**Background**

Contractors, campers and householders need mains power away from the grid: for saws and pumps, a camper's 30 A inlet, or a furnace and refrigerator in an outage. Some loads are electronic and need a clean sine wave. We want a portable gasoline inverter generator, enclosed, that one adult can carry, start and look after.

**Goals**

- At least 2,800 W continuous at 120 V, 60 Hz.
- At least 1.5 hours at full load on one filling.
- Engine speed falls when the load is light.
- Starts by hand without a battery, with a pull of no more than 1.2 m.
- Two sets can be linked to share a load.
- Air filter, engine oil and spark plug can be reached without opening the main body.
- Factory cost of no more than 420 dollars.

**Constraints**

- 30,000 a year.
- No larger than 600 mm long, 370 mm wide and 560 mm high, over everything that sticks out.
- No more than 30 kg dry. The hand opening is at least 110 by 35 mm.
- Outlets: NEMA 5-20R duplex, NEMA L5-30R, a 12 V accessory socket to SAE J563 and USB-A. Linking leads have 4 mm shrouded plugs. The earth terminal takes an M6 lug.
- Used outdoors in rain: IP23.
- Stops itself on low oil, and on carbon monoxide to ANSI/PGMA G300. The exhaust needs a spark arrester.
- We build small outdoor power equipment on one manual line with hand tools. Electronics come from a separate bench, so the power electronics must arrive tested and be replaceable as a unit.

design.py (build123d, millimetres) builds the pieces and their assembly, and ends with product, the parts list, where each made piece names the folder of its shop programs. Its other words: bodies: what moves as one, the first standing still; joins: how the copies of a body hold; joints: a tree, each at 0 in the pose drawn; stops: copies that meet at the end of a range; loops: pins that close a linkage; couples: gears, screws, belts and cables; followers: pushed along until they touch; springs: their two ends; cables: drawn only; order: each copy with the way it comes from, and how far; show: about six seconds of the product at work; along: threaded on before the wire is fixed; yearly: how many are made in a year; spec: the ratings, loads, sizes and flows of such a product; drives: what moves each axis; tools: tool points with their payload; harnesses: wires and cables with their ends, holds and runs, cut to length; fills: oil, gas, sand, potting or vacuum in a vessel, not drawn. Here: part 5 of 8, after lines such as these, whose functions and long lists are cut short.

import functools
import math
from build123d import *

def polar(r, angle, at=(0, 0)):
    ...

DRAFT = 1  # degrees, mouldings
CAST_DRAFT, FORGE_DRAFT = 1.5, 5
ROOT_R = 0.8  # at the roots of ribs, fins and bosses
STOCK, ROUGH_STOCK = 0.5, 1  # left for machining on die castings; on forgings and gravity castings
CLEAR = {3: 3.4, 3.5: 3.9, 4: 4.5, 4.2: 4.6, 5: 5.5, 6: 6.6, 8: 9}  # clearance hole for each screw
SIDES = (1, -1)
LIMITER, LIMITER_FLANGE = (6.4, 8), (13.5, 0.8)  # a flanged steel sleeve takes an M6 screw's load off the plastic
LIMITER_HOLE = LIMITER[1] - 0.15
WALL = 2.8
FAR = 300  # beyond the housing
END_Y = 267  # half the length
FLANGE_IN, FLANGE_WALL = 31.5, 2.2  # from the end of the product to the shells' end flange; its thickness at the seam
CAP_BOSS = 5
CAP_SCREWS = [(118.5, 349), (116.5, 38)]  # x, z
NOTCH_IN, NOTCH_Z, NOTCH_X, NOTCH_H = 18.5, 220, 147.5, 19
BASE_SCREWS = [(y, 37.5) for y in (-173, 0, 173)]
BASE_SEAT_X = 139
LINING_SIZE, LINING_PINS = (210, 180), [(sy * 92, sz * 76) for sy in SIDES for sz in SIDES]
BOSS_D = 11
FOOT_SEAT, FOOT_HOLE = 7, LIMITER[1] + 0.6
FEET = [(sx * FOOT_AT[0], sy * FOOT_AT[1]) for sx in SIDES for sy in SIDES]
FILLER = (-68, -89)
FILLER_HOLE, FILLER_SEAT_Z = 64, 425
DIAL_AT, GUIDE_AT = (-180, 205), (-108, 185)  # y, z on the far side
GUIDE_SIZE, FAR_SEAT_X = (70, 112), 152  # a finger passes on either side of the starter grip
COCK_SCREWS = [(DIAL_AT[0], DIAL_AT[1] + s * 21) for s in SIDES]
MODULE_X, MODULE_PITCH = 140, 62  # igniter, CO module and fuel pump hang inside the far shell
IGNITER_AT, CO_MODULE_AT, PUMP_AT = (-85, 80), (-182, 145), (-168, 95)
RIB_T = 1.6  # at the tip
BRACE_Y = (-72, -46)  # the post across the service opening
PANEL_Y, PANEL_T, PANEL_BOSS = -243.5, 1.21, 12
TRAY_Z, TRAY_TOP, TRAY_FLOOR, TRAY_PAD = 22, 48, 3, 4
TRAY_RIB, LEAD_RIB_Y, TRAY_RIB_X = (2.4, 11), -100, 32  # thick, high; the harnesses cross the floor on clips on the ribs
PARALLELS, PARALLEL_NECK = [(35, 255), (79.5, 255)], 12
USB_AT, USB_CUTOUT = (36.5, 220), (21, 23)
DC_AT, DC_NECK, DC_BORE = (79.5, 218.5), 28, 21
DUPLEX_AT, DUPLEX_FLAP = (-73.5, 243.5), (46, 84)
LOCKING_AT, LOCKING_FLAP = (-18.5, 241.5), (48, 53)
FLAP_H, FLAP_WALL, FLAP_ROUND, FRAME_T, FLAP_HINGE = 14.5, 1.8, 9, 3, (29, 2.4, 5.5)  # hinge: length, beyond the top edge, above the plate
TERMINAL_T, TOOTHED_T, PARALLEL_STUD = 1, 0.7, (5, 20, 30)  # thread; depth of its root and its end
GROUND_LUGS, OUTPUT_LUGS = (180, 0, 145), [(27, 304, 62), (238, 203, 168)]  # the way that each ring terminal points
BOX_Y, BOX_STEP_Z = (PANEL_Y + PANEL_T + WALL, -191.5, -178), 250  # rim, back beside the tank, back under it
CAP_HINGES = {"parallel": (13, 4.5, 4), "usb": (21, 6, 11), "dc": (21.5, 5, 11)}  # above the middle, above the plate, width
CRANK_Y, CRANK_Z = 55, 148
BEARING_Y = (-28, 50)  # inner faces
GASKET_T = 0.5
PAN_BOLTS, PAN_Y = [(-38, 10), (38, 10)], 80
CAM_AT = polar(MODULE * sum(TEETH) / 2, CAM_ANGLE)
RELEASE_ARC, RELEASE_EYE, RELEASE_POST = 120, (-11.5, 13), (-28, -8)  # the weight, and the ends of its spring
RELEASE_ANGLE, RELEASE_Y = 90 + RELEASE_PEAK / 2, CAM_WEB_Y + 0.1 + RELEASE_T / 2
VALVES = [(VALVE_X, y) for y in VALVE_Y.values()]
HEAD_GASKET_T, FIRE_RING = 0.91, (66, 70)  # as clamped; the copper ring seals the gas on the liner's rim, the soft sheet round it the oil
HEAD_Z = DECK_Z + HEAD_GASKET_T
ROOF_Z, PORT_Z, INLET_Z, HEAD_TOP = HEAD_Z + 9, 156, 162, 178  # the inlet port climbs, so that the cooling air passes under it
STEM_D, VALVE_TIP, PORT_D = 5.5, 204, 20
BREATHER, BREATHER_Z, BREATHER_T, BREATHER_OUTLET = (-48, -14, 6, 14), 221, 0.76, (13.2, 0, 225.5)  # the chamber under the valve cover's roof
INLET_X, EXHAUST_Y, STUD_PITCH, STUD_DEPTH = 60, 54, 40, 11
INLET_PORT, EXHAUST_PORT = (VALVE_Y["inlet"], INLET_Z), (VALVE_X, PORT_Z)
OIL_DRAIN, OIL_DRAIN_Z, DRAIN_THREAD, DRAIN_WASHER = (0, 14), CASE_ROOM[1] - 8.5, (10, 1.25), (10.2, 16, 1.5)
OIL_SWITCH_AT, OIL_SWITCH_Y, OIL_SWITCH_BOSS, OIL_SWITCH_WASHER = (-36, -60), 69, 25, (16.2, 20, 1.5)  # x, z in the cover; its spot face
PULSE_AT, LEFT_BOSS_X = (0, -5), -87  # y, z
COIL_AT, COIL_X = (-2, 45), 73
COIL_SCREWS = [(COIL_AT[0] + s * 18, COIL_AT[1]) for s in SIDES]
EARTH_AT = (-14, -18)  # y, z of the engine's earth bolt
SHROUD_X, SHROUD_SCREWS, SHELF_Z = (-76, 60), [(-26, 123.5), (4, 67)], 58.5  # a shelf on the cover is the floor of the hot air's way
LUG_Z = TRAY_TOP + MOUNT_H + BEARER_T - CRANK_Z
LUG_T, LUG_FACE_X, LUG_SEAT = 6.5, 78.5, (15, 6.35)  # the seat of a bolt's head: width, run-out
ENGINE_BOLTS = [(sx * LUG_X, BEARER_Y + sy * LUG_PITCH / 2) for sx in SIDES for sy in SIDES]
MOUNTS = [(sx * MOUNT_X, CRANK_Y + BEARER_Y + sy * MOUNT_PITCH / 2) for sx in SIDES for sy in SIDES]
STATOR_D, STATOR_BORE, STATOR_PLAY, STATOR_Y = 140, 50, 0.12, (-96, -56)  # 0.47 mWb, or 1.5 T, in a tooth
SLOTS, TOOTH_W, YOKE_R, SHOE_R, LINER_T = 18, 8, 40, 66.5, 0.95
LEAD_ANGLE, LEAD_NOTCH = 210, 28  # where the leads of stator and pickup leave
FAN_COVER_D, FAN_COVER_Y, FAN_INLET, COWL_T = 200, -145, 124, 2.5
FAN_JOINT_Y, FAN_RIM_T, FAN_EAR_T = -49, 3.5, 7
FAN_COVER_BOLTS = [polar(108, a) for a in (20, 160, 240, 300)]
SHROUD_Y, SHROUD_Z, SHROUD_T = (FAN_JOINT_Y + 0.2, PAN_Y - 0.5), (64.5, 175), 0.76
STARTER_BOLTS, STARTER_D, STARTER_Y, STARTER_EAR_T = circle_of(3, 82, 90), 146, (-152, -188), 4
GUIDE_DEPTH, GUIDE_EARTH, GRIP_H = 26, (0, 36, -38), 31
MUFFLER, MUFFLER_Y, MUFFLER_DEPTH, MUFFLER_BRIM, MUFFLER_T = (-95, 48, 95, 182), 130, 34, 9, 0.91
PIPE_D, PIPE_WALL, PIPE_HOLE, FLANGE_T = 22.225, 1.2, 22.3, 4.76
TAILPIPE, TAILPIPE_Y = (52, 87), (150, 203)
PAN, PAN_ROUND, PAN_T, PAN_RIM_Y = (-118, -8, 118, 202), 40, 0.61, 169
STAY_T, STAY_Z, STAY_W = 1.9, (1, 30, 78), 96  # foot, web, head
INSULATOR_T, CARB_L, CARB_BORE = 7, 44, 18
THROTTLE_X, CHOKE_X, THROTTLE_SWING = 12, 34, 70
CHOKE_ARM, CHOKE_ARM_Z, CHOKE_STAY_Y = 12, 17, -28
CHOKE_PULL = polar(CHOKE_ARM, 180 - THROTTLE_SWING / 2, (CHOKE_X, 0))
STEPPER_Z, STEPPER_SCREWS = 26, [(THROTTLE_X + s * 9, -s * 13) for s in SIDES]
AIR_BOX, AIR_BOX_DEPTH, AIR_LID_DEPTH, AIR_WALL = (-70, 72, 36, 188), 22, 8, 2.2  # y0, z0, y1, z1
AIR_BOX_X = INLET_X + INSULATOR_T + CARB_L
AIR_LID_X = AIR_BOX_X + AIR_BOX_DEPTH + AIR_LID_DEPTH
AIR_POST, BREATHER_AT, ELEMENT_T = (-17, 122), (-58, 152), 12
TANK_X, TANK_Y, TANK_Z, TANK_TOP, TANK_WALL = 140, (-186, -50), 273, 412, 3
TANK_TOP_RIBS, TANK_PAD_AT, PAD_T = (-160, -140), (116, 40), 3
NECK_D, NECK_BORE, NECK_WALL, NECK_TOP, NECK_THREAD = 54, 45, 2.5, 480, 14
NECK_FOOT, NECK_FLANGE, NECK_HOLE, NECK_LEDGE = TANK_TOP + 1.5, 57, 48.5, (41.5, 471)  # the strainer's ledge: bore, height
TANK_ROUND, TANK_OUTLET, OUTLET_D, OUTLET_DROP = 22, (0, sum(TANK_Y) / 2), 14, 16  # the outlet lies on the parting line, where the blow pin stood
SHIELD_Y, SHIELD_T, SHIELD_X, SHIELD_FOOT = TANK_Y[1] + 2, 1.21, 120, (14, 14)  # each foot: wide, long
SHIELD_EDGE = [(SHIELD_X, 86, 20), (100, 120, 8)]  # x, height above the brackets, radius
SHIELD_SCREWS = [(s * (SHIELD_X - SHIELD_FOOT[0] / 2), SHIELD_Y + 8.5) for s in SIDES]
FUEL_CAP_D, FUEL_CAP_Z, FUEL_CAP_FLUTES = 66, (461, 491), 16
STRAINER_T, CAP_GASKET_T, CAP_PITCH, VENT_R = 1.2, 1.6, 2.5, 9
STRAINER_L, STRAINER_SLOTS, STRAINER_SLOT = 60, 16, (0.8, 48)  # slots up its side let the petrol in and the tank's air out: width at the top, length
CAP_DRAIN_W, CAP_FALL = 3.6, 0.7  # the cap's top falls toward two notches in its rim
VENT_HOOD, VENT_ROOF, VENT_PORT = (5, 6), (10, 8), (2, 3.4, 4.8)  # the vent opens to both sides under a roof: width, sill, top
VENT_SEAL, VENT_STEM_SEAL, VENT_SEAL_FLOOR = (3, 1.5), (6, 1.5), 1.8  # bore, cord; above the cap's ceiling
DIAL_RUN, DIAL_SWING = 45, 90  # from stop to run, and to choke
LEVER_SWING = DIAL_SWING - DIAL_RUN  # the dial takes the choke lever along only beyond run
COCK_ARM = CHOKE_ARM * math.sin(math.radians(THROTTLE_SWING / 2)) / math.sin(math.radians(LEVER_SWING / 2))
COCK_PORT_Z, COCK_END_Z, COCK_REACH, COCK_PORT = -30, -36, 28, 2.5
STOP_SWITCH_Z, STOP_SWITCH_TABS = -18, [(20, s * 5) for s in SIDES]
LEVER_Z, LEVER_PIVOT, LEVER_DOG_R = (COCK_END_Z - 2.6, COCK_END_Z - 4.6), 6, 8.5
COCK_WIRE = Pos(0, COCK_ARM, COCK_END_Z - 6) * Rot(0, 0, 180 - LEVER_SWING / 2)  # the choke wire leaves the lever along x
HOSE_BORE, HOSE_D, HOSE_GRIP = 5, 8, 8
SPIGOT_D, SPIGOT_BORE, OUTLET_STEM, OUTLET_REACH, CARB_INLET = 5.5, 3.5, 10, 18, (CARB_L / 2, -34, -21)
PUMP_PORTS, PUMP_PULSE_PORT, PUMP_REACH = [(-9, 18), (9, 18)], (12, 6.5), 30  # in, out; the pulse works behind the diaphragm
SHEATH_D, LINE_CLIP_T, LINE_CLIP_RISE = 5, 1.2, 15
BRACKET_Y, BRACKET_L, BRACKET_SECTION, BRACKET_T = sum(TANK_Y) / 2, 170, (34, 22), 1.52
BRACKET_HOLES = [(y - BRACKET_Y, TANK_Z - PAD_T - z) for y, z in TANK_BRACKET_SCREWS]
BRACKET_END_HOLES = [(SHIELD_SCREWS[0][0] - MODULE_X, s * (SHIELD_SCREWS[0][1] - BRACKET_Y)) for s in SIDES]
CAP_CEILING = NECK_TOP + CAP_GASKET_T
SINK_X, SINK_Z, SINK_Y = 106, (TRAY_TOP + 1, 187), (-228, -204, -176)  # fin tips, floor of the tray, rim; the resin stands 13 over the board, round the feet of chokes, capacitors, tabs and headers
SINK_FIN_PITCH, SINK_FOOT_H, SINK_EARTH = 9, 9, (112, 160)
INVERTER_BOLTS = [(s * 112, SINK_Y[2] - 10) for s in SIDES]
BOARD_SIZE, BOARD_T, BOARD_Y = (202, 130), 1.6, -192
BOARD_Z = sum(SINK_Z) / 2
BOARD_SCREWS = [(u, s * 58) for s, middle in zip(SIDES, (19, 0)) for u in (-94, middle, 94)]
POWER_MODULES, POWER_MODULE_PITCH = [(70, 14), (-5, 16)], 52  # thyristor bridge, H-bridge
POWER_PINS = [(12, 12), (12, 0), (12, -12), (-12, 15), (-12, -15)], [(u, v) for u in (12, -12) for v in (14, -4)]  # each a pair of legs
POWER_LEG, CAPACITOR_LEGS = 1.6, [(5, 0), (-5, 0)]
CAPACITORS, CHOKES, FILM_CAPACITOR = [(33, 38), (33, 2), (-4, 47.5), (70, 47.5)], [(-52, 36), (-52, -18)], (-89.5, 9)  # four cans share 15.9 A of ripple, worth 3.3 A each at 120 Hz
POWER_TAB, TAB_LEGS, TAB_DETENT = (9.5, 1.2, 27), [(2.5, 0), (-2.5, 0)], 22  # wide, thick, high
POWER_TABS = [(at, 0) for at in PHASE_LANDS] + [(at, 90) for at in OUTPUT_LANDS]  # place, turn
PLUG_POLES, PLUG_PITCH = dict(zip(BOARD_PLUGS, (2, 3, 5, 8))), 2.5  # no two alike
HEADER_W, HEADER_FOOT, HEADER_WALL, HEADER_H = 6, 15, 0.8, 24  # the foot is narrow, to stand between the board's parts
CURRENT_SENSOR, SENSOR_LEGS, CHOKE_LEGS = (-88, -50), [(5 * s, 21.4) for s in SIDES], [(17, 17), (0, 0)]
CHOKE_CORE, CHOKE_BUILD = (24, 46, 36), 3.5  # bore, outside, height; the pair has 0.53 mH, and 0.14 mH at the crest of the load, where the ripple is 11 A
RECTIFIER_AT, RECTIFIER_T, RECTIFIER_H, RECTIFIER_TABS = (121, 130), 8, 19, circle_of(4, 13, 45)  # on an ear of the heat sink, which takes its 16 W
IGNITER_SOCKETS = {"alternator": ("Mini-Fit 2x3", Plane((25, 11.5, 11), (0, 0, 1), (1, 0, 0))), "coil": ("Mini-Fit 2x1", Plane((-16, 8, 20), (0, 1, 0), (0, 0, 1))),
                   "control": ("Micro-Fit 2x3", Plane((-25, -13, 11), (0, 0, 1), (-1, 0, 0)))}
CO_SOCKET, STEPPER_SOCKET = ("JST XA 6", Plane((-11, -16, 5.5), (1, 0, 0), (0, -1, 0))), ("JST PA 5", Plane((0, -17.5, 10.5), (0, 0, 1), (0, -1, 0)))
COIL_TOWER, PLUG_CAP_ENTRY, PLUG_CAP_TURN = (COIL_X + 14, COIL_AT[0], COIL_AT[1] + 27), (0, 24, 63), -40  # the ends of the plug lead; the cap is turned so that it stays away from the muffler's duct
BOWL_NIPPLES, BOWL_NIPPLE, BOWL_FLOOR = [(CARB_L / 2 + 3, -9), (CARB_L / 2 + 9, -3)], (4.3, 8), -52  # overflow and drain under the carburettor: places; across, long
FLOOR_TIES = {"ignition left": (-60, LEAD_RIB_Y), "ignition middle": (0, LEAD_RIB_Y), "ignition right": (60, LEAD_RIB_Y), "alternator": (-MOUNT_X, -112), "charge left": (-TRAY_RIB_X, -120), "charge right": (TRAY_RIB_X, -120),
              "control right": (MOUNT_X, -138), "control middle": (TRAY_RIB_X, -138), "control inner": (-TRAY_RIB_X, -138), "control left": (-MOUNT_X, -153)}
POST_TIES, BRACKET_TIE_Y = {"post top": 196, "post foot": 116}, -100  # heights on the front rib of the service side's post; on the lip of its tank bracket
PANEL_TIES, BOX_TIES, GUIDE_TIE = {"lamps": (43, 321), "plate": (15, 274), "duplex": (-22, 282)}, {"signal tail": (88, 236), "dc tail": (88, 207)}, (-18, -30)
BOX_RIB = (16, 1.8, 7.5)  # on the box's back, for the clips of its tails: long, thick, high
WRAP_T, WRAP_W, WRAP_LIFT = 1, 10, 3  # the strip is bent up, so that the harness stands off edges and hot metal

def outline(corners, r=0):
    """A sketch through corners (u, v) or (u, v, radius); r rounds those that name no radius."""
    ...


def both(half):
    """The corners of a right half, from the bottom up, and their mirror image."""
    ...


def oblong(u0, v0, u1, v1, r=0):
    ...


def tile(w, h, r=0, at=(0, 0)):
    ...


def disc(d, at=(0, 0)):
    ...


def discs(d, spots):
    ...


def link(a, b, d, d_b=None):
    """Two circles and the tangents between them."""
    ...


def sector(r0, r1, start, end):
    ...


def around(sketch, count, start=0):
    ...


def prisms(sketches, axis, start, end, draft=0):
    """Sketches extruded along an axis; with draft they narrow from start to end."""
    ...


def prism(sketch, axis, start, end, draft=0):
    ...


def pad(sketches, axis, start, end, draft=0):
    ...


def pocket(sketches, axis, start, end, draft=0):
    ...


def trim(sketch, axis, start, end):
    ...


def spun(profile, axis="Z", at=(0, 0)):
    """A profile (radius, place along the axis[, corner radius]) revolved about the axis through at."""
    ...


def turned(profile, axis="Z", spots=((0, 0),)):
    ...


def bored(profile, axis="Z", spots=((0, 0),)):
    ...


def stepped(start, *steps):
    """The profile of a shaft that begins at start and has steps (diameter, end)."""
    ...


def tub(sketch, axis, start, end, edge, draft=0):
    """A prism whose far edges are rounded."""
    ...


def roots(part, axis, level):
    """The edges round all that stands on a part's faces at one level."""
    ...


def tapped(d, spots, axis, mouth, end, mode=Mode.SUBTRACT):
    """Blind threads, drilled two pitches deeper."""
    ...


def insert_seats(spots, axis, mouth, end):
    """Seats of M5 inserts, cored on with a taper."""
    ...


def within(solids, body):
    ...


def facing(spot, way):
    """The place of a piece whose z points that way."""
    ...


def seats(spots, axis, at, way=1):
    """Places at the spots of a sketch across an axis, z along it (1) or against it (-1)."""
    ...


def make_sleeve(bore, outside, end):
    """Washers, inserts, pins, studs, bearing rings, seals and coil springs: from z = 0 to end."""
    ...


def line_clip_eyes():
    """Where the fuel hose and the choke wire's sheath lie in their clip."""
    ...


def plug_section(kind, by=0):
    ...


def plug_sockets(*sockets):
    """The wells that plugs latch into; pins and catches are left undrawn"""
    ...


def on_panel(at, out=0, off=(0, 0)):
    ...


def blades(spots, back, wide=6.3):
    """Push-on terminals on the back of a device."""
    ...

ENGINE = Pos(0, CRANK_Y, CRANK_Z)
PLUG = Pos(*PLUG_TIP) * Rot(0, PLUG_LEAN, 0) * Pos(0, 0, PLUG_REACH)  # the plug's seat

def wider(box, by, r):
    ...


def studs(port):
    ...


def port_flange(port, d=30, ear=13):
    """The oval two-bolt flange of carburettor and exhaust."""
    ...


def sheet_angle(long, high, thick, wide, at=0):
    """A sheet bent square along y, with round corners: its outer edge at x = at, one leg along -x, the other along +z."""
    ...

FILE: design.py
def make_exhaust_pipe():
    return make_sleeve(PIPE_D - 2 * PIPE_WALL, PIPE_D, MUFFLER_Y - 16 - EXHAUST_Y)


def make_tailpipe():
    return make_sleeve(PIPE_D - 2 * PIPE_WALL, PIPE_D, TAILPIPE_Y[1] - TAILPIPE_Y[0])


def make_spark_screen():
    with BuildPart() as p:
        turned([(PIPE_D / 2, -12), (PIPE_D / 2 + 1.2, -12), (PIPE_D / 2 + 1.2, -4), (PIPE_D / 2 + 0.6, -4), (PIPE_D / 2 + 0.6, 3), (0, 3), (0, 2.5), (PIPE_D / 2, 2.5)])
        pocket([tile(2.4, 2.4, 0, (3 * i, 3 * k)) for i in range(-3, 4) for k in range(-3, 4) if math.hypot(i, k) < 3.1], "Z", 2, 3)
    return p.part


def flange_plate(bore, thick, *sizes):
    with BuildPart() as p:
        pad(port_flange((0, 0), *sizes), "Z", 0, thick)
        pocket([disc(bore), *discs(CLEAR[6], studs((0, 0)))], "Z", 0, thick)
    return p.part


def make_exhaust_flange():
    return flange_plate(PIPE_HOLE, FLANGE_T, 34, 17)


def make_exhaust_gasket():
    return flange_plate(PORT_D, HEAD_GASKET_T)


def make_carburettor_insulator():
    with BuildPart() as p:
        pad(port_flange((0, 0)), "Z", 0, INSULATOR_T - 2 * GASKET_T, DRAFT)
        pocket([disc(PORT_D - 1), *discs(CLEAR[6] + 0.2, studs((0, 0)))], "Z", 0, INSULATOR_T, DRAFT)
    return p.part


def make_inlet_gasket():
    return flange_plate(PORT_D, GASKET_T)


def make_muffler_stay():
    foot, head, t, (low, web, top) = PAN_Y + PAN_T, MUFFLER_Y - MUFFLER_DEPTH, STAY_T, STAY_Z
    with BuildPart() as p:
        pad(outline([(foot, low), (foot + t, low), (foot + t, web, t), (head, web, 2 * t), (head, top), (head - t, top), (head - t, web + t, t), (foot, web + t, 2 * t)]), "X", -STAY_W / 2, STAY_W / 2)
        trim(oblong(-STAY_W / 2, low, STAY_W / 2, top, 4), "Y", foot, head)
        pocket(discs(CLEAR[6], PAN_BOLTS), "Y", foot, head)
    return p.part


def make_carburettor():
    """Drawn along x from the flange that faces the engine."""
    with BuildPart() as p:
        pad(disc(CARB_BORE + 8), "X", 0, CARB_L)
        for x in (0, CARB_L - 5):
            pad(port_flange((0, 0)), "X", x, x + 5)
        turned([(0, -57), (5, -57), (5, BOWL_FLOOR), (19, BOWL_FLOOR, 6), (19, -24), (20.5, -24), (20.5, -18), (10, -18), (10, -10), (0, -10)], "Z", [(CARB_L / 2, 0)])  # float bowl
        pad(discs(BOWL_NIPPLE[0], BOWL_NIPPLES), "Z", BOWL_FLOOR, BOWL_FLOOR - BOWL_NIPPLE[1])
        pad(disc(SPIGOT_D, CARB_INLET[::2]), "Y", 0, CARB_INLET[1])
        pocket(disc(SPIGOT_BORE, CARB_INLET[::2]), "Y", -12, CARB_INLET[1])  # fuel inlet, up to the float's needle
        pad(disc(11, (CHOKE_X, 0)), "Z", 0, 16)
        pad(disc(13, (THROTTLE_X, 0)), "Z", 0, STEPPER_Z)
        pad(link(*STEPPER_SCREWS, 9), "Z", STEPPER_Z - 7, STEPPER_Z)
        pad([oblong(CHOKE_STAY_Y, 6, -8, 9), oblong(CHOKE_STAY_Y, 6, CHOKE_STAY_Y + 7, CHOKE_ARM_Z + 4)], "X", CHOKE_PULL[0] - 4, CHOKE_PULL[0] + 4)  # stay of the choke wire's sheath
        bored(stepped(CHOKE_STAY_Y, (5, CHOKE_STAY_Y + 5), (2.5, CHOKE_STAY_Y + 7)), "Y", [(CHOKE_PULL[0], CHOKE_ARM_Z)])
        bored([(0, 0), (CARB_BORE / 2, 0), (CARB_BORE / 2, 20.5), (7.5, 23), (CARB_BORE / 2, 25), (CARB_BORE / 2, CARB_L), (0, CARB_L)], "X")
        pocket(discs(CLEAR[6], studs((0, 0))), "X", 0, CARB_L)
        pocket(discs(5.05, [(THROTTLE_X, 0), (CHOKE_X, 0)]), "Z", -11, STEPPER_Z)
        pocket(discs(3, STEPPER_SCREWS), "Z", STEPPER_Z - 7, STEPPER_Z)
    return p.part


def butterfly(top):
    pad(disc(5), "Z", -11, top)
    pad(disc(CARB_BORE - 0.3), "X", -0.5, 0.5)


def make_throttle():
    with BuildPart() as p:
        butterfly(STEPPER_Z - 2)
        pocket(tile(2, 6), "Z", STEPPER_Z - 6, STEPPER_Z)
    return p.part


def make_choke():
    with BuildPart() as p:
        butterfly(CHOKE_ARM_Z + 0.9)
        pad(link((0, 0), polar(CHOKE_ARM, 180 + THROTTLE_SWING / 2), 8, 5), "Z", CHOKE_ARM_Z - 0.9, CHOKE_ARM_Z + 0.9)
    return p.part


def make_stepper_case():
    ears = [(x - THROTTLE_X, y) for x, y in STEPPER_SCREWS]
    with BuildPart() as p:
        pad(link(*ears, 7), "Z", 0, 1)
        add(tub(disc(24), "Z", 0, 19, 1))
        pad(oblong(-4, STEPPER_SOCKET[1].origin.Y, 4, -10, 1), "Z", 3, 18)
        plug_sockets(STEPPER_SOCKET)
        pocket(disc(5.05), "Z", 0, 8)
        pocket(discs(CLEAR[3], ears), "Z", 0, 1)
    return p.part


def make_stepper_shaft():
    with BuildPart() as p:
        pad(disc(5), "Z", -2, 8)
        pad(tile(2, 4.4), "Z", -2, -6)
    return p.part


def make_air_box():
    floor, rim = AIR_BOX_X + AIR_WALL, AIR_BOX_X + AIR_BOX_DEPTH
    with BuildPart() as p:
        add(tub(wider(AIR_BOX, 0, 12), "X", rim, AIR_BOX_X, 3, DRAFT))
        add(tub(wider(AIR_BOX, -AIR_WALL, 12 - AIR_WALL), "X", rim, floor, ROOT_R, DRAFT), mode=Mode.SUBTRACT)
        pad([oblong(AIR_BOX[0] + 1.5, z, AIR_BOX[2] - 1.5, z + 1.6) for z in (88, 106)] + [disc(11, BREATHER_AT)], "X", floor, rim - ELEMENT_T, DRAFT)  # the element lies on these
        pad(disc(BOSS_D, AIR_POST), "X", floor, rim + AIR_LID_DEPTH - AIR_WALL, DRAFT / 2)
        pocket([disc(CARB_BORE + 1, INLET_PORT), *discs(LIMITER_HOLE, studs(INLET_PORT))], "X", AIR_BOX_X, rim)
        bored([(0, AIR_BOX_X), (2.95, AIR_BOX_X), (2.95, AIR_BOX_X + 6), (3.2, rim), (0, rim)], "X", [BREATHER_AT])
        insert_seats([AIR_POST], "X", AIR_LID_X - AIR_WALL, floor)
    return p.part


def make_air_element():
    with BuildPart() as p:
        pad(wider(AIR_BOX, -AIR_WALL, 12 - AIR_WALL), "Z", 0, ELEMENT_T)
        pocket(disc(BOSS_D - 0.5, AIR_POST), "Z", 0, ELEMENT_T)
    return p.part


def make_air_box_lid():
    rim = AIR_BOX_X + AIR_BOX_DEPTH
    top = rim + AIR_LID_DEPTH
    with BuildPart() as p:
        add(tub(wider(AIR_BOX, 0, 12), "X", rim, top, 3, DRAFT))
        add(tub(wider(AIR_BOX, -AIR_WALL, 12 - AIR_WALL), "X", rim, top - AIR_WALL, ROOT_R, DRAFT), mode=Mode.SUBTRACT)
        pad([tile(1.6, 64, 0, (AIR_POST[0] + s * 26, 138)) for s in SIDES], "X", top - AIR_WALL, rim, DRAFT)
        fillet(roots(p, "X", top - AIR_WALL), ROOT_R)
        pocket([disc(CLEAR[5], AIR_POST), *(link((AIR_POST[0] + 10 * k, 84), (AIR_POST[0] + 10 * k, 96), 5) for k in range(-3, 4))], "X", rim, top)
    return p.part


# ---------------------------------------------------------------- fuel

def tank_form():
    """The tank's outside, with the flat seat of its neck; it holds 4.3 litres."""
    seat, root = NECK_FLANGE / 2 + 3.5, TANK_TOP - TANK_ROUND
    with BuildPart() as p:
        pad(outline(both([(TANK_X, TANK_Z, TANK_ROUND + 2), (TANK_X, 342, 50), (101, TANK_TOP, TANK_ROUND + 2)])), "Y", *TANK_Y)
        fillet([e for e in p.edges() if e.bounding_box().size.Y < 1e-3], TANK_ROUND)
        turned([(0, root), (seat + 3, root), (seat, NECK_FOOT, TANK_WALL + 1), (0, NECK_FOOT)], "Z", [FILLER])
    return p.part


def shield_outline(low):
    """The heat shield's plate, with legs that end at that height."""
    inner = SHIELD_X - SHIELD_FOOT[0]
    return outline(both([(inner, 16, 4), (inner, low, 0), (SHIELD_X, low, 0), *SHIELD_EDGE]))


def make_heat_shield():
    """It stands between tank and engine; drawn with y up and z toward the engine."""
    t, (wide, long) = SHIELD_T, SHIELD_FOOT
    foot = outline([(4 * t, 0), (4 * t, t), (t, t, t), (t, long), (0, long), (0, 0, 2 * t)])
    with BuildPart() as p:
        pad(shield_outline(3 * t), "Z", 0, t)
        for s in SIDES:
            pad(foot, "X", s * (SHIELD_X - wide), s * SHIELD_X)
        pocket([disc(CLEAR[5], (x, y - SHIELD_Y)) for x, y in SHIELD_SCREWS], "Y", 0, t)
    return p.part


def make_fuel_tank():
    with BuildPart() as p:
        add(tank_form())
        add(offset(p.part, -TANK_WALL, mode=Mode.PRIVATE), mode=Mode.SUBTRACT)
        pad(disc(NECK_FLANGE + 2, FILLER), "Z", NECK_FOOT - TANK_WALL, NECK_FOOT - TANK_WALL - 0.3)
        pocket(disc(OUTLET_D, TANK_OUTLET), "Z", TANK_Z, TANK_Z + 5)
        pocket(disc(NECK_HOLE, FILLER), "Z", NECK_FOOT, NECK_FOOT - 5)
    return p.part


def make_filler_neck():
    r, crest, flange, spigot, (throat, ledge) = NECK_BORE / 2, NECK_D / 2, NECK_FLANGE / 2, NECK_HOLE / 2 - 0.1, NECK_LEDGE
    tube, low, end = r + NECK_WALL, NECK_TOP - NECK_THREAD, NECK_FOOT - TANK_WALL
    with BuildPart() as p:
        turned([(0, end), (spigot, end), (spigot, NECK_FOOT), (flange, NECK_FOOT), (flange, NECK_FOOT + 3), (tube, NECK_FOOT + 3, 1.5), (tube, low - 2), (crest, low), (crest, NECK_TOP), (0, NECK_TOP)])
        bored([(0, end), (r, end), (r - 0.6, ledge - 2, ROOT_R), (throat / 2, ledge - 2), (throat / 2, ledge), (r + 0.4, ledge), (r + 0.6, NECK_TOP), (0, NECK_TOP)])
    return p.part


def make_outlet_grommet():
    bore, r = OUTLET_STEM / 2 - 0.4, OUTLET_D / 2
    with BuildPart() as p:
        turned([(bore, -2), (r + 3, -2), (r + 3, 0), (r, 0), (r, TANK_WALL), (r + 1, TANK_WALL), (r - 0.5, TANK_WALL + 2.5), (bore, TANK_WALL + 2.5)])
    return p.part


def make_tank_bracket():
    with BuildPart() as p:
        sheet_angle(*BRACKET_SECTION, BRACKET_T, BRACKET_L)
        pocket(discs(CLEAR[4.2], BRACKET_HOLES), "X", -BRACKET_T, 0)
        pocket(discs(7, [(TANK_PAD_AT[0] - MODULE_X, s * TANK_PAD_AT[1]) for s in SIDES]), "Z", 0, BRACKET_T)
        pocket(discs(CLEAR[5], BRACKET_END_HOLES), "Z", 0, BRACKET_T)
    return p.part


def make_edge_pad():
    with BuildPart() as p:
        pad(outline([(-4, 0, 2), (4, 0, 2), (3, 6.5), (0.9, 6.5), (0.9, PAD_T), (-0.9, PAD_T), (-0.9, 6.5), (-3, 6.5)]), "X", -15, 15)
    return p.part


def make_tank_pad():
    with BuildPart() as p:
        turned([(0, -6), (2.5, -6), (4.2, -BRACKET_T), (3.5, -BRACKET_T), (3.5, 0), (10, 0), (10, PAD_T, 1), (0, PAD_T)])
    return p.part


def make_cover_lining():
    with BuildPart() as p:
        pad(tile(*LINING_SIZE, 4), "Z", 0, 5)
        pocket(discs(3.6, LINING_PINS), "Z", 0, 5)
    return p.part


def make_fuel_filter():
    """Its spigot points along x."""
    r, barb = OUTLET_STEM / 2, TANK_WALL + 2.5
    with BuildPart() as p:
        turned([*stepped(-OUTLET_DROP - 4, (8, -5), (18, -2), (OUTLET_STEM, barb))[:-1], (r + 0.5, barb), (r - 0.5, barb + 2), (r - 0.5, 40), (0, 40)])
        pad(disc(SPIGOT_D, (0, -OUTLET_DROP)), "X", 0, OUTLET_REACH)
        pocket(disc(SPIGOT_BORE + 0.5), "Z", -OUTLET_DROP - 2, 38)
        pocket(disc(SPIGOT_BORE, (0, -OUTLET_DROP)), "X", 0, OUTLET_REACH)
        pocket([tile(2, 10, 0, (0, z)) for z in (13, 27)], "X", -6, 6)
    return p.part


def make_filler_collar():
    neck, hole = NECK_BORE / 2 + NECK_WALL - 0.6, FILLER_HOLE / 2
    with BuildPart() as p:
        turned([(neck, 0), (hole - 2.5, 0), (hole - 2.5, -WALL - 2.5), (hole, -WALL - 2.5), (hole + 1.2, -WALL), (hole, -WALL), (hole, 0), (hole + 5, 0), (hole + 6, 13), (hole + 3.5, 13), (hole + 2.5, 2.5), (neck + 2.5, 2.5), (neck + 2, 9), (neck, 9)])
    return p.part


def strainer_room():
    r, floor = NECK_LEDGE[0] / 2 - 0.3 - STRAINER_T, STRAINER_T - STRAINER_L
    return spun([(0, floor), (r - 3, floor), (r, STRAINER_T), (0, STRAINER_T)])


def make_fuel_strainer():
    r, rim, floor, (wide, long) = NECK_LEDGE[0] / 2 - 0.3, NECK_BORE / 2, -STRAINER_L, STRAINER_SLOT
    with BuildPart() as p:
        turned([(0, floor), (r - 3, floor), (r, 0), (rim, 0), (rim, STRAINER_T), (0, STRAINER_T)])
        add(strainer_room(), mode=Mode.SUBTRACT)
        pocket(around(oblong(6, -0.6, r - 6, 0.6), STRAINER_SLOTS), "Z", floor, floor + STRAINER_T)
        pocket(around(oblong(r - 4, -wide / 2, r, wide / 2), STRAINER_SLOTS, 180 / STRAINER_SLOTS), "Z", floor + long, floor, -DRAFT / 2)
    return p.part


def make_fuel_cap():
    (low, top), r = FUEL_CAP_Z, FUEL_CAP_D / 2
    with BuildPart() as p:
        turned([(NECK_D / 2, low), (r - 2.5, low), (r - 3, top, 2.5), (r - 6, top), (r - 6.3, CAP_CEILING + 3 - CAP_FALL), (20, CAP_CEILING + 3), (0, CAP_CEILING + 3), (0, CAP_CEILING), (NECK_D / 2, CAP_CEILING)])
        grip = spun([(r - 4.5, low), (r, low), (r - 1, top - 0.3, 4.5), (r - 5.7, top - 0.3)])
        add(within(prisms(around(oblong(r - 8, -3.8, r + 1, 3.8), FUEL_CAP_FLUTES), "Z", low, top, DRAFT), grip))
        pocket(around(oblong(r - 8, -CAP_DRAIN_W / 2, r, CAP_DRAIN_W / 2), 2, 180 / FUEL_CAP_FLUTES), "Z", CAP_CEILING + 3 - CAP_FALL, top, -DRAFT)  # rain runs off between the flutes
        for d, (bore, cord), x in ((6, VENT_STEM_SEAL, 0), (2, VENT_SEAL, VENT_R)):  # the knob's bore and the vent, each with its seal's seat
            bored(stepped(CAP_CEILING, (d, CAP_CEILING + VENT_SEAL_FLOOR), (bore + 2 * cord + 0.4, top)), "Z", [(x, 0)])
        pad(discs(3, [polar(17, -12), polar(17, 102)]), "Z", CAP_CEILING + 3, CAP_CEILING + 5.5)  # its stops
    return p.part


def make_cap_gasket():
    return make_sleeve(NECK_BORE - 2, NECK_D + 0.2, CAP_GASKET_T + 0.4)  # squeezed by 0.4


def make_vent_knob():
    vent, (wide, sill, eaves) = (0, -VENT_R), VENT_PORT
    with BuildPart() as p:
        turned(stepped(-5.6, (5.8, -4.3), (4, -3.55), (5.8, 0), (26, 2)))
        pad(oblong(-12, -2, 19, 2, 1), "Z", 0, 6, DRAFT)
        pad(tile(*VENT_HOOD, 1, vent), "Z", 2, eaves)
        pad(tile(*VENT_ROOF, 1.5, vent), "Z", eaves, 6, DRAFT)
        pocket(disc(2.5, vent), "Z", 0, eaves)
        pocket(oblong(-VENT_R - wide / 2, sill, wide / 2 - VENT_R, eaves), "X", -VENT_HOOD[0], VENT_HOOD[0])
        for s in SIDES:
            pocket(oblong(-1.5, -2.4, 1.5, 0), "X", s, 3 * s)
    return p.part


def cock_stem():
    return (disc(8) & oblong(-3, -4, 3, 4)).face()


def make_fuel_cock():  # drawn with z out of its seat in the far shell
    screws = [(0, z - DIAL_AT[1]) for _, z in COCK_SCREWS]
    with BuildPart() as p:
        pad(link(*screws, 11), "Z", -WALL, -WALL - 6)
        pad(disc(30), "Z", -WALL, COCK_END_Z)
        pad(disc(SPIGOT_D, (0, COCK_PORT_Z)), "Y", -COCK_REACH, COCK_REACH)
        pocket(disc(COCK_PORT, (0, COCK_PORT_Z)), "Y", -COCK_REACH, COCK_REACH)
        pad(tile(12, 20, 1, (19, 0)), "Z", -WALL - 2, STOP_SWITCH_Z)  # stop switch
        blades(STOP_SWITCH_TABS, STOP_SWITCH_Z, 4.8)
        pocket(disc(8.05), "Z", 0, COCK_END_Z)
        pad(discs(3, [polar(12, 90 + 17), polar(12, 90 - DIAL_SWING - 17)]), "Z", COCK_END_Z, COCK_END_Z - 2.5)  # stops of the spindle's arm
        pad(link((-7, 10), spot(COCK_WIRE, 17.5)[:2], 8, 11), "Z", COCK_END_Z, COCK_END_Z + 2.5)
        add(COCK_WIRE * (prism(oblong(14, -4, 21, 6), "Y", -4, 4) - spun(stepped(21, (SHEATH_D, 16), (2.5, 14)), "X")))  # stay of the choke wire's sheath
        pocket(discs(4, screws), "Z", 0, -WALL - 6)
    return p.part


def make_cock_spindle():
    with BuildPart() as p:
        pad(disc(8), "Z", COCK_END_Z - 1, 0)
        port = [tile(COCK_PORT, 10).rotate(Axis.Z, DIAL_RUN + share * LEVER_SWING) for share in (0, 0.5, 1)]  # open from run to choke, shut at stop
        pocket(port, "Z", COCK_PORT_Z - COCK_PORT / 2, COCK_PORT_Z + COCK_PORT / 2)
        pad([disc(12), oblong(-2, 0, 2, 14, 1)], "Z", COCK_END_Z - 0.1, COCK_END_Z - 2.5)  # the arm that meets the choke lever's dog
        turned(stepped(COCK_END_Z - 2.5, (LEVER_PIVOT - 0.05, LEVER_Z[1] - 0.1), (LEVER_PIVOT + 3, LEVER_Z[1] - 1.1)))
        pad(cock_stem(), "Z", 0, 8)
        pocket(disc(3), "Z", 8, -1)
    return p.part


def make_choke_lever():
    dog = polar(LEVER_DOG_R, 90 - DIAL_RUN - math.degrees(math.asin(3.5 / LEVER_DOG_R)))
    with BuildPart() as p:
        pad([link((0, 0), end, 12, 5) for end in ((0, COCK_ARM), dog)], "Z", *LEVER_Z)
        pad(disc(3, dog), "Z", LEVER_Z[0], COCK_END_Z - 0.2)
        pad(disc(3, (0, COCK_ARM)), "Z", LEVER_Z[1], LEVER_Z[1] - 3)
        pocket(disc(LEVER_PIVOT), "Z", *LEVER_Z)
    return p.part


def make_fuel_dial():
    with BuildPart() as p:
        turned([(0, 7), (27, 7, 2), (27.5, 0.5), (25.5, 0.5), (25.2, 4.8), (0, 4.8)])
        add(tub(link((0, -19), (0, 21), 14, 9), "Z", 6, 19, 2, 3))
        pocket([link((0, s * 9), (0, s * 19), 5.5) for s in SIDES], "Z", 4.8, 16.5, 2)
        pad(disc(13), "Z", 5, 0, DRAFT)
        pocket(cock_stem(), "Z", 8, 0, -DRAFT / 2)
        pocket(disc(CLEAR[3]), "Z", 8, 10.5)
        pocket(disc(6.5), "Z", 10.5, 19, -DRAFT)
    return p.part


def module_ears():
    pad(link((-MODULE_PITCH / 2, 0), (MODULE_PITCH / 2, 0), 12), "Z", 0, 2.5)
    pocket(discs(CLEAR[4.2], both([(MODULE_PITCH / 2, 0)])), "Z", 0, 2.5)


def make_fuel_pump():
    with BuildPart() as p:
        module_ears()
        turned([(0, 0), (20, 0), (20, 8), (22, 8), (22, 13), (20, 13), (20, 23, 2), (0, 23)])
        pad(discs(SPIGOT_D, PUMP_PORTS), "Y", 0, PUMP_REACH)
        pad(disc(SPIGOT_D, PUMP_PULSE_PORT), "X", 0, PUMP_REACH)
        pocket(disc(32), "Z", 4, 10)  # pulse chamber
        pocket(disc(32), "Z", 11, 20.5)  # fuel chamber
        pocket(discs(SPIGOT_BORE, PUMP_PORTS), "Y", 0, PUMP_REACH)
        pocket(disc(SPIGOT_BORE, PUMP_PULSE_PORT), "X", 0, PUMP_REACH)
    return p.part

# ---------------------------------------------------------------- inverter and modules

def make_igniter():
    with BuildPart() as p:
        module_ears()
        add(tub(tile(50, 40, 3), "Z", 0, 20, 1.5))
        plug_sockets(*IGNITER_SOCKETS.values())
    return p.part


def make_co_module():
    with BuildPart() as p:
        module_ears()
        add(tub(tile(48, 32, 3), "Z", 0, 12, 1.5))
        pocket([tile(1.5, 14, 0, (4 * k, 0)) for k in range(-2, 3)], "Z", 12, 10)
        plug_sockets(CO_SOCKET)
    return p.part


def on_board(spots):
    return [(-u, BOARD_Z + v) for u, v in spots]


def module_screws():
    return on_board([(u, v + s * POWER_MODULE_PITCH / 2) for u, v in POWER_MODULES for s in SIDES])


def sink_room():
    return tub(oblong(2.2 - SINK_X, SINK_Z[0] + 2.2, SINK_X - 2.2, SINK_Z[1] - 2.2, 4), "Y", SINK_Y[2], SINK_Y[1], 1, 2)


def heat_sink_casting(stock=STOCK):
    (tips, floor, rim), (low, high) = SINK_Y, SINK_Z
    fins = range(low + 4, high - 4, SINK_FIN_PITCH)
    with BuildPart() as p:
        add(tub(oblong(-SINK_X, low, SINK_X, high, 6), "Y", rim, floor - 4, 1, DRAFT))
        pad([oblong(x - 10, TRAY_TOP - 0.8, x + 10, TRAY_TOP + SINK_FOOT_H, 1.5) for x, _ in INVERTER_BOLTS], "Y", rim, rim - 20, DRAFT)
        pad(link(SINK_EARTH, (SINK_X - 3, SINK_EARTH[1]), 13), "Y", rim, rim - SINK_FOOT_H, CAST_DRAFT)
        pad(oblong(SINK_X - 6, RECTIFIER_AT[1] - 15, RECTIFIER_AT[0] + 15, RECTIFIER_AT[1] + 15, 4), "Y", rim, rim - RECTIFIER_T, CAST_DRAFT)
        pad([oblong(4 - SINK_X, z, SINK_X - 4, z + 3) for z in fins], "Y", floor - 4, tips, CAST_DRAFT)
        fillet(roots(p, "Y", floor - 4), ROOT_R)
        with BuildPart():
            for x, z in module_screws():  # each boss runs into the fins beside it
                span = [z - 4, z + 4, *(fin + 1.5 for fin in fins if abs(fin + 1.5 - z) < 7)]
                pad(oblong(x - 4, min(span), x + 4, max(span), 1), "Y", floor - 4, floor - 12, CAST_DRAFT)
        add(sink_room(), mode=Mode.SUBTRACT)
        pad(discs(9, on_board(BOARD_SCREWS)), "Y", floor, BOARD_Y, 2)
        fillet(roots(p, "Y", floor), ROOT_R)
        if stock:
            pad([tile(33, POWER_MODULE_PITCH + 12, 3, at) for at in on_board(POWER_MODULES)], "Y", floor, floor + stock)
        pocket(discs(3, module_screws()), "Y", floor + STOCK, floor - 7, 3)
        pocket(disc(3.8, RECTIFIER_AT), "Y", rim, rim - RECTIFIER_T, 2)
    return p.part


def make_heat_sink():
    _, floor, rim = SINK_Y
    with BuildPart() as p:
        add(heat_sink_casting(0))
        with BuildPart(mode=Mode.SUBTRACT):  # threads
            tapped(4, on_board(BOARD_SCREWS), "Y", BOARD_Y, BOARD_Y - 10, Mode.ADD)
            tapped(4, module_screws(), "Y", floor, floor - 8.2, Mode.ADD)
            pad([disc(6, SINK_EARTH), disc(5, RECTIFIER_AT)], "Y", rim, rim - SINK_FOOT_H)
        pocket(tile(FAR, 2 * FAR), "Z", TRAY_TOP, 0)
        pocket(discs(6, INVERTER_BOLTS), "Z", TRAY_TOP, TRAY_TOP + SINK_FOOT_H)
    return p.part


def power_legs(u, v):
    return [(u + s * POWER_LEG, v) for s in SIDES]


def make_inverter_board():
    with BuildPart() as p:
        pad(tile(*BOARD_SIZE, 3), "Z", 0, BOARD_T)
        pocket(discs(4.3, BOARD_SCREWS), "Z", 0, BOARD_T)
        pocket([Pos(*at) * Rot(0, 0, turn) * hole for at, turn in POWER_TABS for hole in discs(2, TAB_LEGS)], "Z", 0, BOARD_T)
        pocket([Pos(*CURRENT_SENSOR) * hole for hole in discs(4.6, SENSOR_LEGS)] + [Pos(*at) * hole for at in CHOKES for hole in discs(3.6, CHOKE_LEGS)], "Z", 0, BOARD_T)
        pocket([Pos(*at) * hole for at, pins in zip(POWER_MODULES, POWER_PINS) for pin in pins for hole in discs(POWER_LEG, power_legs(*pin))], "Z", 0, BOARD_T)
        pocket([Pos(*at) * hole for at in CAPACITORS for hole in discs(2, CAPACITOR_LEGS)], "Z", 0, BOARD_T)
    return p.part


def make_power_module():
    with BuildPart() as p:
        pad(tile(32, POWER_MODULE_PITCH + 11, 3), "Z", 0, 3)
        pad(tile(32, POWER_MODULE_PITCH - 11, 1), "Z", 3, BOARD_Y - SINK_Y[1])
        pocket(discs(CLEAR[4], [(0, s * POWER_MODULE_PITCH / 2) for s in SIDES]), "Z", 0, 3)
    return p.part


def make_bus_capacitor():
    with BuildPart() as p:
        turned([(0, 0), (17.5, 0), (17.5, 3), (16.7, 4), (17.5, 5), (17.5, 45, 1.5), (0, 45)])
    return p.part


def make_power_tab():  # IEC 61210, 9.5 x 1.2
    wide, thick, high = POWER_TAB
    with BuildPart() as p:
        pad(outline(both([(wide / 2, 0), (wide / 2, high - 1.2), (wide / 2 - 1.2, high)])), "Y", -thick / 2, thick / 2)
        pocket(disc(2.4, (0, TAB_DETENT)), "Y", -thick, thick)
    return p.part


def header_socket(name):
    return f"JST XA {PLUG_POLES[name]}", Plane.XY.offset(HEADER_H)


def make_board_header(name):
    """A shroud on a solid foot that stands in the resin."""
    socket = header_socket(name)
    with BuildPart() as p:
        pad(tile(PLUG_PITCH * (PLUG_POLES[name] + 1), HEADER_W, 0.4), "Z", 0, HEADER_FOOT)
        pad(plug_section(socket[0], HEADER_WALL), "Z", HEADER_FOOT, HEADER_H)
        plug_sockets(socket)
    return p.part


def make_film_capacitor():
    with BuildPart() as p:
        add(tub(tile(19, 41.5, 2), "Z", 0, 32, 1))
    return p.part


def choke_section(by):
    bore, outside, high = CHOKE_CORE
    return [(r, CHOKE_BUILD + z, 1.5 + by) for r, z in ((bore / 2 - by, -by), (outside / 2 + by, -by), (outside / 2 + by, high + by), (bore / 2 - by, high + by))]


def make_choke_core():
    with BuildPart() as p:
        turned(choke_section(0))
    return p.part


def make_choke_winding():
    with BuildPart() as p:
        turned(choke_section(CHOKE_BUILD))
        bored(choke_section(0))
        pocket(sector(CHOKE_CORE[0] / 2 + 2, CHOKE_CORE[1] / 2 - 2, 42, 48), "Z", CHOKE_CORE[2], CHOKE_CORE[2] + 2 * CHOKE_BUILD)  # between the first turn and the last
    return p.part


def make_dc_rectifier():
    with BuildPart() as p:
        pad(tile(28.5, 28.5, 2), "Z", 0, RECTIFIER_T)
        pad([tile(0.8, 6.3, 0, at) for at in RECTIFIER_TABS], "Z", RECTIFIER_T, RECTIFIER_H)
        pocket(disc(5.2), "Z", 0, RECTIFIER_T)
    return p.part


# ---------------------------------------------------------------- places

UP, DOWN, RIGHT, LEFT, FRONT, REAR = (0, 0, 1), (0, 0, -1), (1, 0, 0), (-1, 0, 0), (0, -1, 0), (0, 1, 0)


def copies(piece, places):
    return [place * piece for place in places]


def on_limiters(places):
    return [place * Pos(0, 0, LIMITER_FLANGE[1]) for place in places]


def on_wraps(places):
    """Nuts and screws, raised where a harness clip lies under them."""
    return [place * Pos(0, 0, WRAP_T * any((place.position - seat.position).length < WRAP_T for clips in WRAP_SEATS.values() for seat in clips.values())) for place in places]


def spot(place, x=0, y=0, z=0):
    return tuple((place * Pos(x, y, z)).position)


def engine(places):
    return [ENGINE * place for place in places]


def sides(spots, x):
    return [place for s in SIDES for place in seats(spots, "X", s * x, s)]


def cap_seats(out):
    """The caps' screws: the right shell's front three and rear three, then the left shell's."""
    ends = lambda s, way: seats([(s * x, z) for x, z in CAP_SCREWS], "Y", way * (END_Y - FLANGE_IN + CAP_BOSS + out), way)
    notch = lambda s, way: seats([(way * (END_Y - NOTCH_IN), NOTCH_Z)], "X", s * (NOTCH_X - WALL + out), s)
    return [place for s in SIDES for way in (-1, 1) for place in ends(s, way) + notch(s, way)]


def far_side(at, out=0):
    return Plane(origin=(-FAR_SEAT_X - out, *at), x_dir=FRONT, z_dir=LEFT).location


def in_far_shell(at):
    return Plane.YZ.offset(-MODULE_X).location * Pos(*at)


def fanned(seat, turns):
    """Ring terminals stacked on a seat, each turned its own way."""
    return [seat * Pos(0, 0, k * TERMINAL_T) * Rot(0, 0, turn) for k, turn in enumerate(turns)]


def behind_panel(at, deep):
    return on_panel(at, -deep) * Rot(0, 180, 0)


def panel_lugs(at, deep, ways):
    return fanned(behind_panel(at, deep), [270 - way for way in ways])


def rearward(at, y):
    return ENGINE * Plane(origin=(at[0], y, at[1]), x_dir=RIGHT, z_dir=REAR).location


def rear_seat(at, y):
    return Plane(origin=(at[0], y, at[1]), x_dir=RIGHT, z_dir=REAR).location


def on_bearer(at, up=0):
    return Pos(*at, CRANK_Z + LUG_Z + up) * Rot(0, 0, -math.copysign(90, at[0]))


def on_front_ear(at):
    return in_far_shell(at) * Pos(-MODULE_PITCH / 2, 0, 2.5) * Rot(0, 0, 90)


def on_engine_side(at, x):
    return ENGINE * Plane.YZ.offset(x).location * Pos(*at)


def on_inverter(at, y=BOARD_Y + BOARD_T):
    return Plane(origin=(0, y, BOARD_Z), x_dir=LEFT, z_dir=REAR).location * Pos(*at)


CAM = ENGINE * Pos(CAM_AT[0], 0, CAM_AT[1])
RELEASE = CAM * Rot(0, -RELEASE_ANGLE, 0)
RELEASE_HOOKS = [spot(RELEASE, x, RELEASE_Y, z) for x, z in (RELEASE_EYE, RELEASE_POST)]
STATOR = ENGINE * Pos(0, sum(STATOR_Y) / 2, 0)
COMBUSTION = spot(ENGINE, 10, 0, HEAD_Z + 3)
INLET_SEAT, EXHAUST_SEAT = engine(seats(VALVES, "Z", ROOF_Z))
DRAIN_SEAT, OIL_SWITCH_SEAT = engine(seats([OIL_DRAIN], "Z", OIL_DRAIN_Z, -1) + seats([OIL_SWITCH_AT], "Y", OIL_SWITCH_Y))
OIL_SWITCH = OIL_SWITCH_SEAT * Pos(0, 0, OIL_SWITCH_WASHER[2])
LEAD_WAY = ENGINE * Rot(0, -LEAD_ANGLE, 0)
CARB = ENGINE * Pos(INLET_X + INSULATOR_T, *INLET_PORT)
SINK_SEAT, RECTIFIER = (rear_seat(at, SINK_Y[2]) for at in (SINK_EARTH, RECTIFIER_AT))
SINK_LUGS = fanned(SINK_SEAT, (30, -25))  # to the crankcase, and from the ground stud
ENGINE_LUGS = fanned(on_engine_side(EARTH_AT, COIL_X), (-33, 3))  # from the heat sink and the rope guide
COIL_LUG = on_engine_side(COIL_SCREWS[1], COIL_X + 3) * Rot(0, 0, -5)  # the igniter's earth, under the coil's bolt
GROUND_STACK = PANEL_T + TOOTHED_T + len(GROUND_LUGS) * TERMINAL_T  # the toothed washer bites into the plate, which is bare there
GUIDE_LUG = Plane(origin=spot(far_side(GUIDE_AT), *GUIDE_EARTH), x_dir=REAR, z_dir=RIGHT).location * Rot(0, 0, 50)
PLUG_CAP = ENGINE * PLUG * Rot(0, 0, PLUG_CAP_TURN)
WRAP_SEATS = {  # each lies under a nut or screw that is there anyway
    "Bearer clip": {"right bearer": on_bearer(MOUNTS[1]), "left bearer": on_bearer(MOUNTS[3])},
    "Oil lead clip": {"rear mount": on_bearer(MOUNTS[2]), "engine foot": on_bearer(spot(ENGINE, *ENGINE_BOLTS[3])[:2], LUG_T)},
    "Branch clip": {"shroud": on_engine_side(SHROUD_SCREWS[0], SHROUD_X[1] + SHROUD_T) * Rot(0, 0, 90), "module": on_front_ear(CO_MODULE_AT)},
    "Pump clip": {"pump": on_front_ear(PUMP_AT)},
    "Drain clip": {"fan cover": ENGINE * Plane((FAN_COVER_BOLTS[0][0], FAN_JOINT_Y - FAN_EAR_T, FAN_COVER_BOLTS[0][1]), DOWN, FRONT).location},
}
TIE_SEATS = {
    "Lead clip": {name: Pos(*at, TRAY_Z + TRAY_FLOOR + TRAY_RIB[1]) * Rot(0, 0, 90 * (at[1] != LEAD_RIB_Y)) for name, at in FLOOR_TIES.items()},
    "Edge clip": {**{name: Plane((MODULE_X + 2, BRACE_Y[0] + 2 + RIB_T / 2, z), UP, LEFT).location for name, z in POST_TIES.items()},
                  "bracket": Plane((MODULE_X - BRACKET_T / 2, BRACKET_TIE_Y, TANK_Z - PAD_T - BRACKET_SECTION[1]), REAR, DOWN).location,
                  **{name: rear_seat(at, BOX_Y[2] + BOX_RIB[2]) for name, at in BOX_TIES.items()}},
    "Tie mount": {**{name: behind_panel(at, PANEL_T) for name, at in PANEL_TIES.items()}, "guide": facing(spot(far_side(GUIDE_AT), *GUIDE_TIE, -GUIDE_DEPTH - COWL_T), RIGHT)},
}
HOLDERS = WRAP_SEATS | TIE_SEATS
TEETH_AT = [STATOR * Rot(0, -k * 360 / SLOTS, 0) for k in range(SLOTS)]
BEARINGS = engine([facing((0, y, 0), (0, y, 0)) for y in BEARING_Y])
NIPPLES = engine([facing(BREATHER_OUTLET, RIGHT), facing((LEFT_BOSS_X, *PULSE_AT), LEFT), facing((AIR_BOX_X, *BREATHER_AT), LEFT)])  # breather, pump pulse, air box
COCK_INLET = spot(far_side(DIAL_AT), 0, COCK_REACH, COCK_PORT_Z)
OUTLET = Plane(origin=(*TANK_OUTLET, TANK_Z), x_dir=Vector(COCK_INLET[:2]) - Vector(TANK_OUTLET), z_dir=UP).location
LINE_CLIP = ENGINE * Plane.XZ.offset(STARTER_EAR_T + LIMITER_FLANGE[1] - STARTER_Y[0]).location * Pos(*STARTER_BOLTS[0])
HOSE_EYE, SHEATH_EYE = line_clip_eyes()
HOSE_ENDS = {  # the tip of each spigot, z along the hose; two to a hose
    "tank": OUTLET * facing((OUTLET_REACH, 0, -OUTLET_DROP), RIGHT),
    "cock in": facing(COCK_INLET, UP),
    "cock out": facing(spot(far_side(DIAL_AT), 0, -COCK_REACH, COCK_PORT_Z), DOWN),
    **{name: facing(spot(in_far_shell(PUMP_AT), y, PUMP_REACH, out), UP) for name, (y, out) in zip(("pump in", "pump out"), PUMP_PORTS)},
    "carburettor": facing(spot(CARB, *CARB_INLET), FRONT),
    "crankcase": NIPPLES[1] * Pos(0, 0, 13),
    "pump pulse": Plane(origin=spot(in_far_shell(PUMP_AT), PUMP_REACH, *PUMP_PULSE_PORT), x_dir=UP, z_dir=REAR).location,
    "breather": NIPPLES[0] * Pos(0, 0, 13),
    "air box": NIPPLES[2] * Pos(0, 0, 13),
}


def hose_run(start, out, *corners, end, back):
    """The corners of a hose that runs straight so far out from its first spigot, and so far back from its last."""
    return [*(spot(HOSE_ENDS[start], 0, 0, z) for z in (-HOSE_GRIP, out) if z), *corners, *(spot(HOSE_ENDS[end], 0, 0, z) for z in (back, -HOSE_GRIP))]


HOSES = {
    "Tank hose": hose_run("tank", 0, end="cock in", back=TANK_Z - OUTLET_DROP - COCK_INLET[2]),
    "Cock hose": hose_run("cock out", 10, end="pump in", back=10),
    "Feed hose": hose_run("pump out", 12, *(spot(LINE_CLIP, x, *HOSE_EYE) for x in (-44, spot(CARB, *CARB_INLET)[0])), end="carburettor", back=26),
    "Pulse hose": hose_run("crankcase", 30, (-133, 14, 180), end="pump pulse", back=106),  # it climbs first, so that oil runs back
    "Breather hose": hose_run("breather", 26, end="air box", back=24),
}
FLAP_AXES = {
    **{name: spot(on_panel(at), 0, size[1] / 2 + FLAP_HINGE[1], FLAP_HINGE[2]) for name, at, size in (("duplex flap", DUPLEX_AT, DUPLEX_FLAP), ("locking flap", LOCKING_AT, LOCKING_FLAP))},
    **{name: spot(on_panel(at), 0, *CAP_HINGES[kind][:2]) for name, at, kind in (("usb cap", USB_AT, "usb"), ("dc cap", DC_AT, "dc"), ("parallel cap 1", PARALLELS[0], "parallel"), ("parallel cap 2", PARALLELS[1], "parallel"))},
}
LIMITERS = {
    "Limiter": sides(BASE_SCREWS, BASE_SEAT_X),
    "Foot limiter": seats(FEET, "Z", FOOT_SEAT, -1),
    "Tray limiter": seats(MOUNTS + INVERTER_BOLTS, "Z", TRAY_TOP - TRAY_PAD, -1),
    "Starter limiter": engine(seats(STARTER_BOLTS, "Y", STARTER_Y[0] - STARTER_EAR_T, -1)),
    "Air box limiter": engine(seats(studs(INLET_PORT), "X", AIR_BOX_X + AIR_WALL)),
}

PLACES = {
    **LIMITERS,
    # Housing
    "Foot": [Pos(*at) for at in FEET],
    "Foot screw": on_limiters(LIMITERS["Foot limiter"]),
    "Tray insert": seats(FEET, "Z", TRAY_Z, -1) + sides(BASE_SCREWS, BASE_SEAT_X - WALL),
    "Base screw": on_limiters(LIMITERS["Limiter"]),
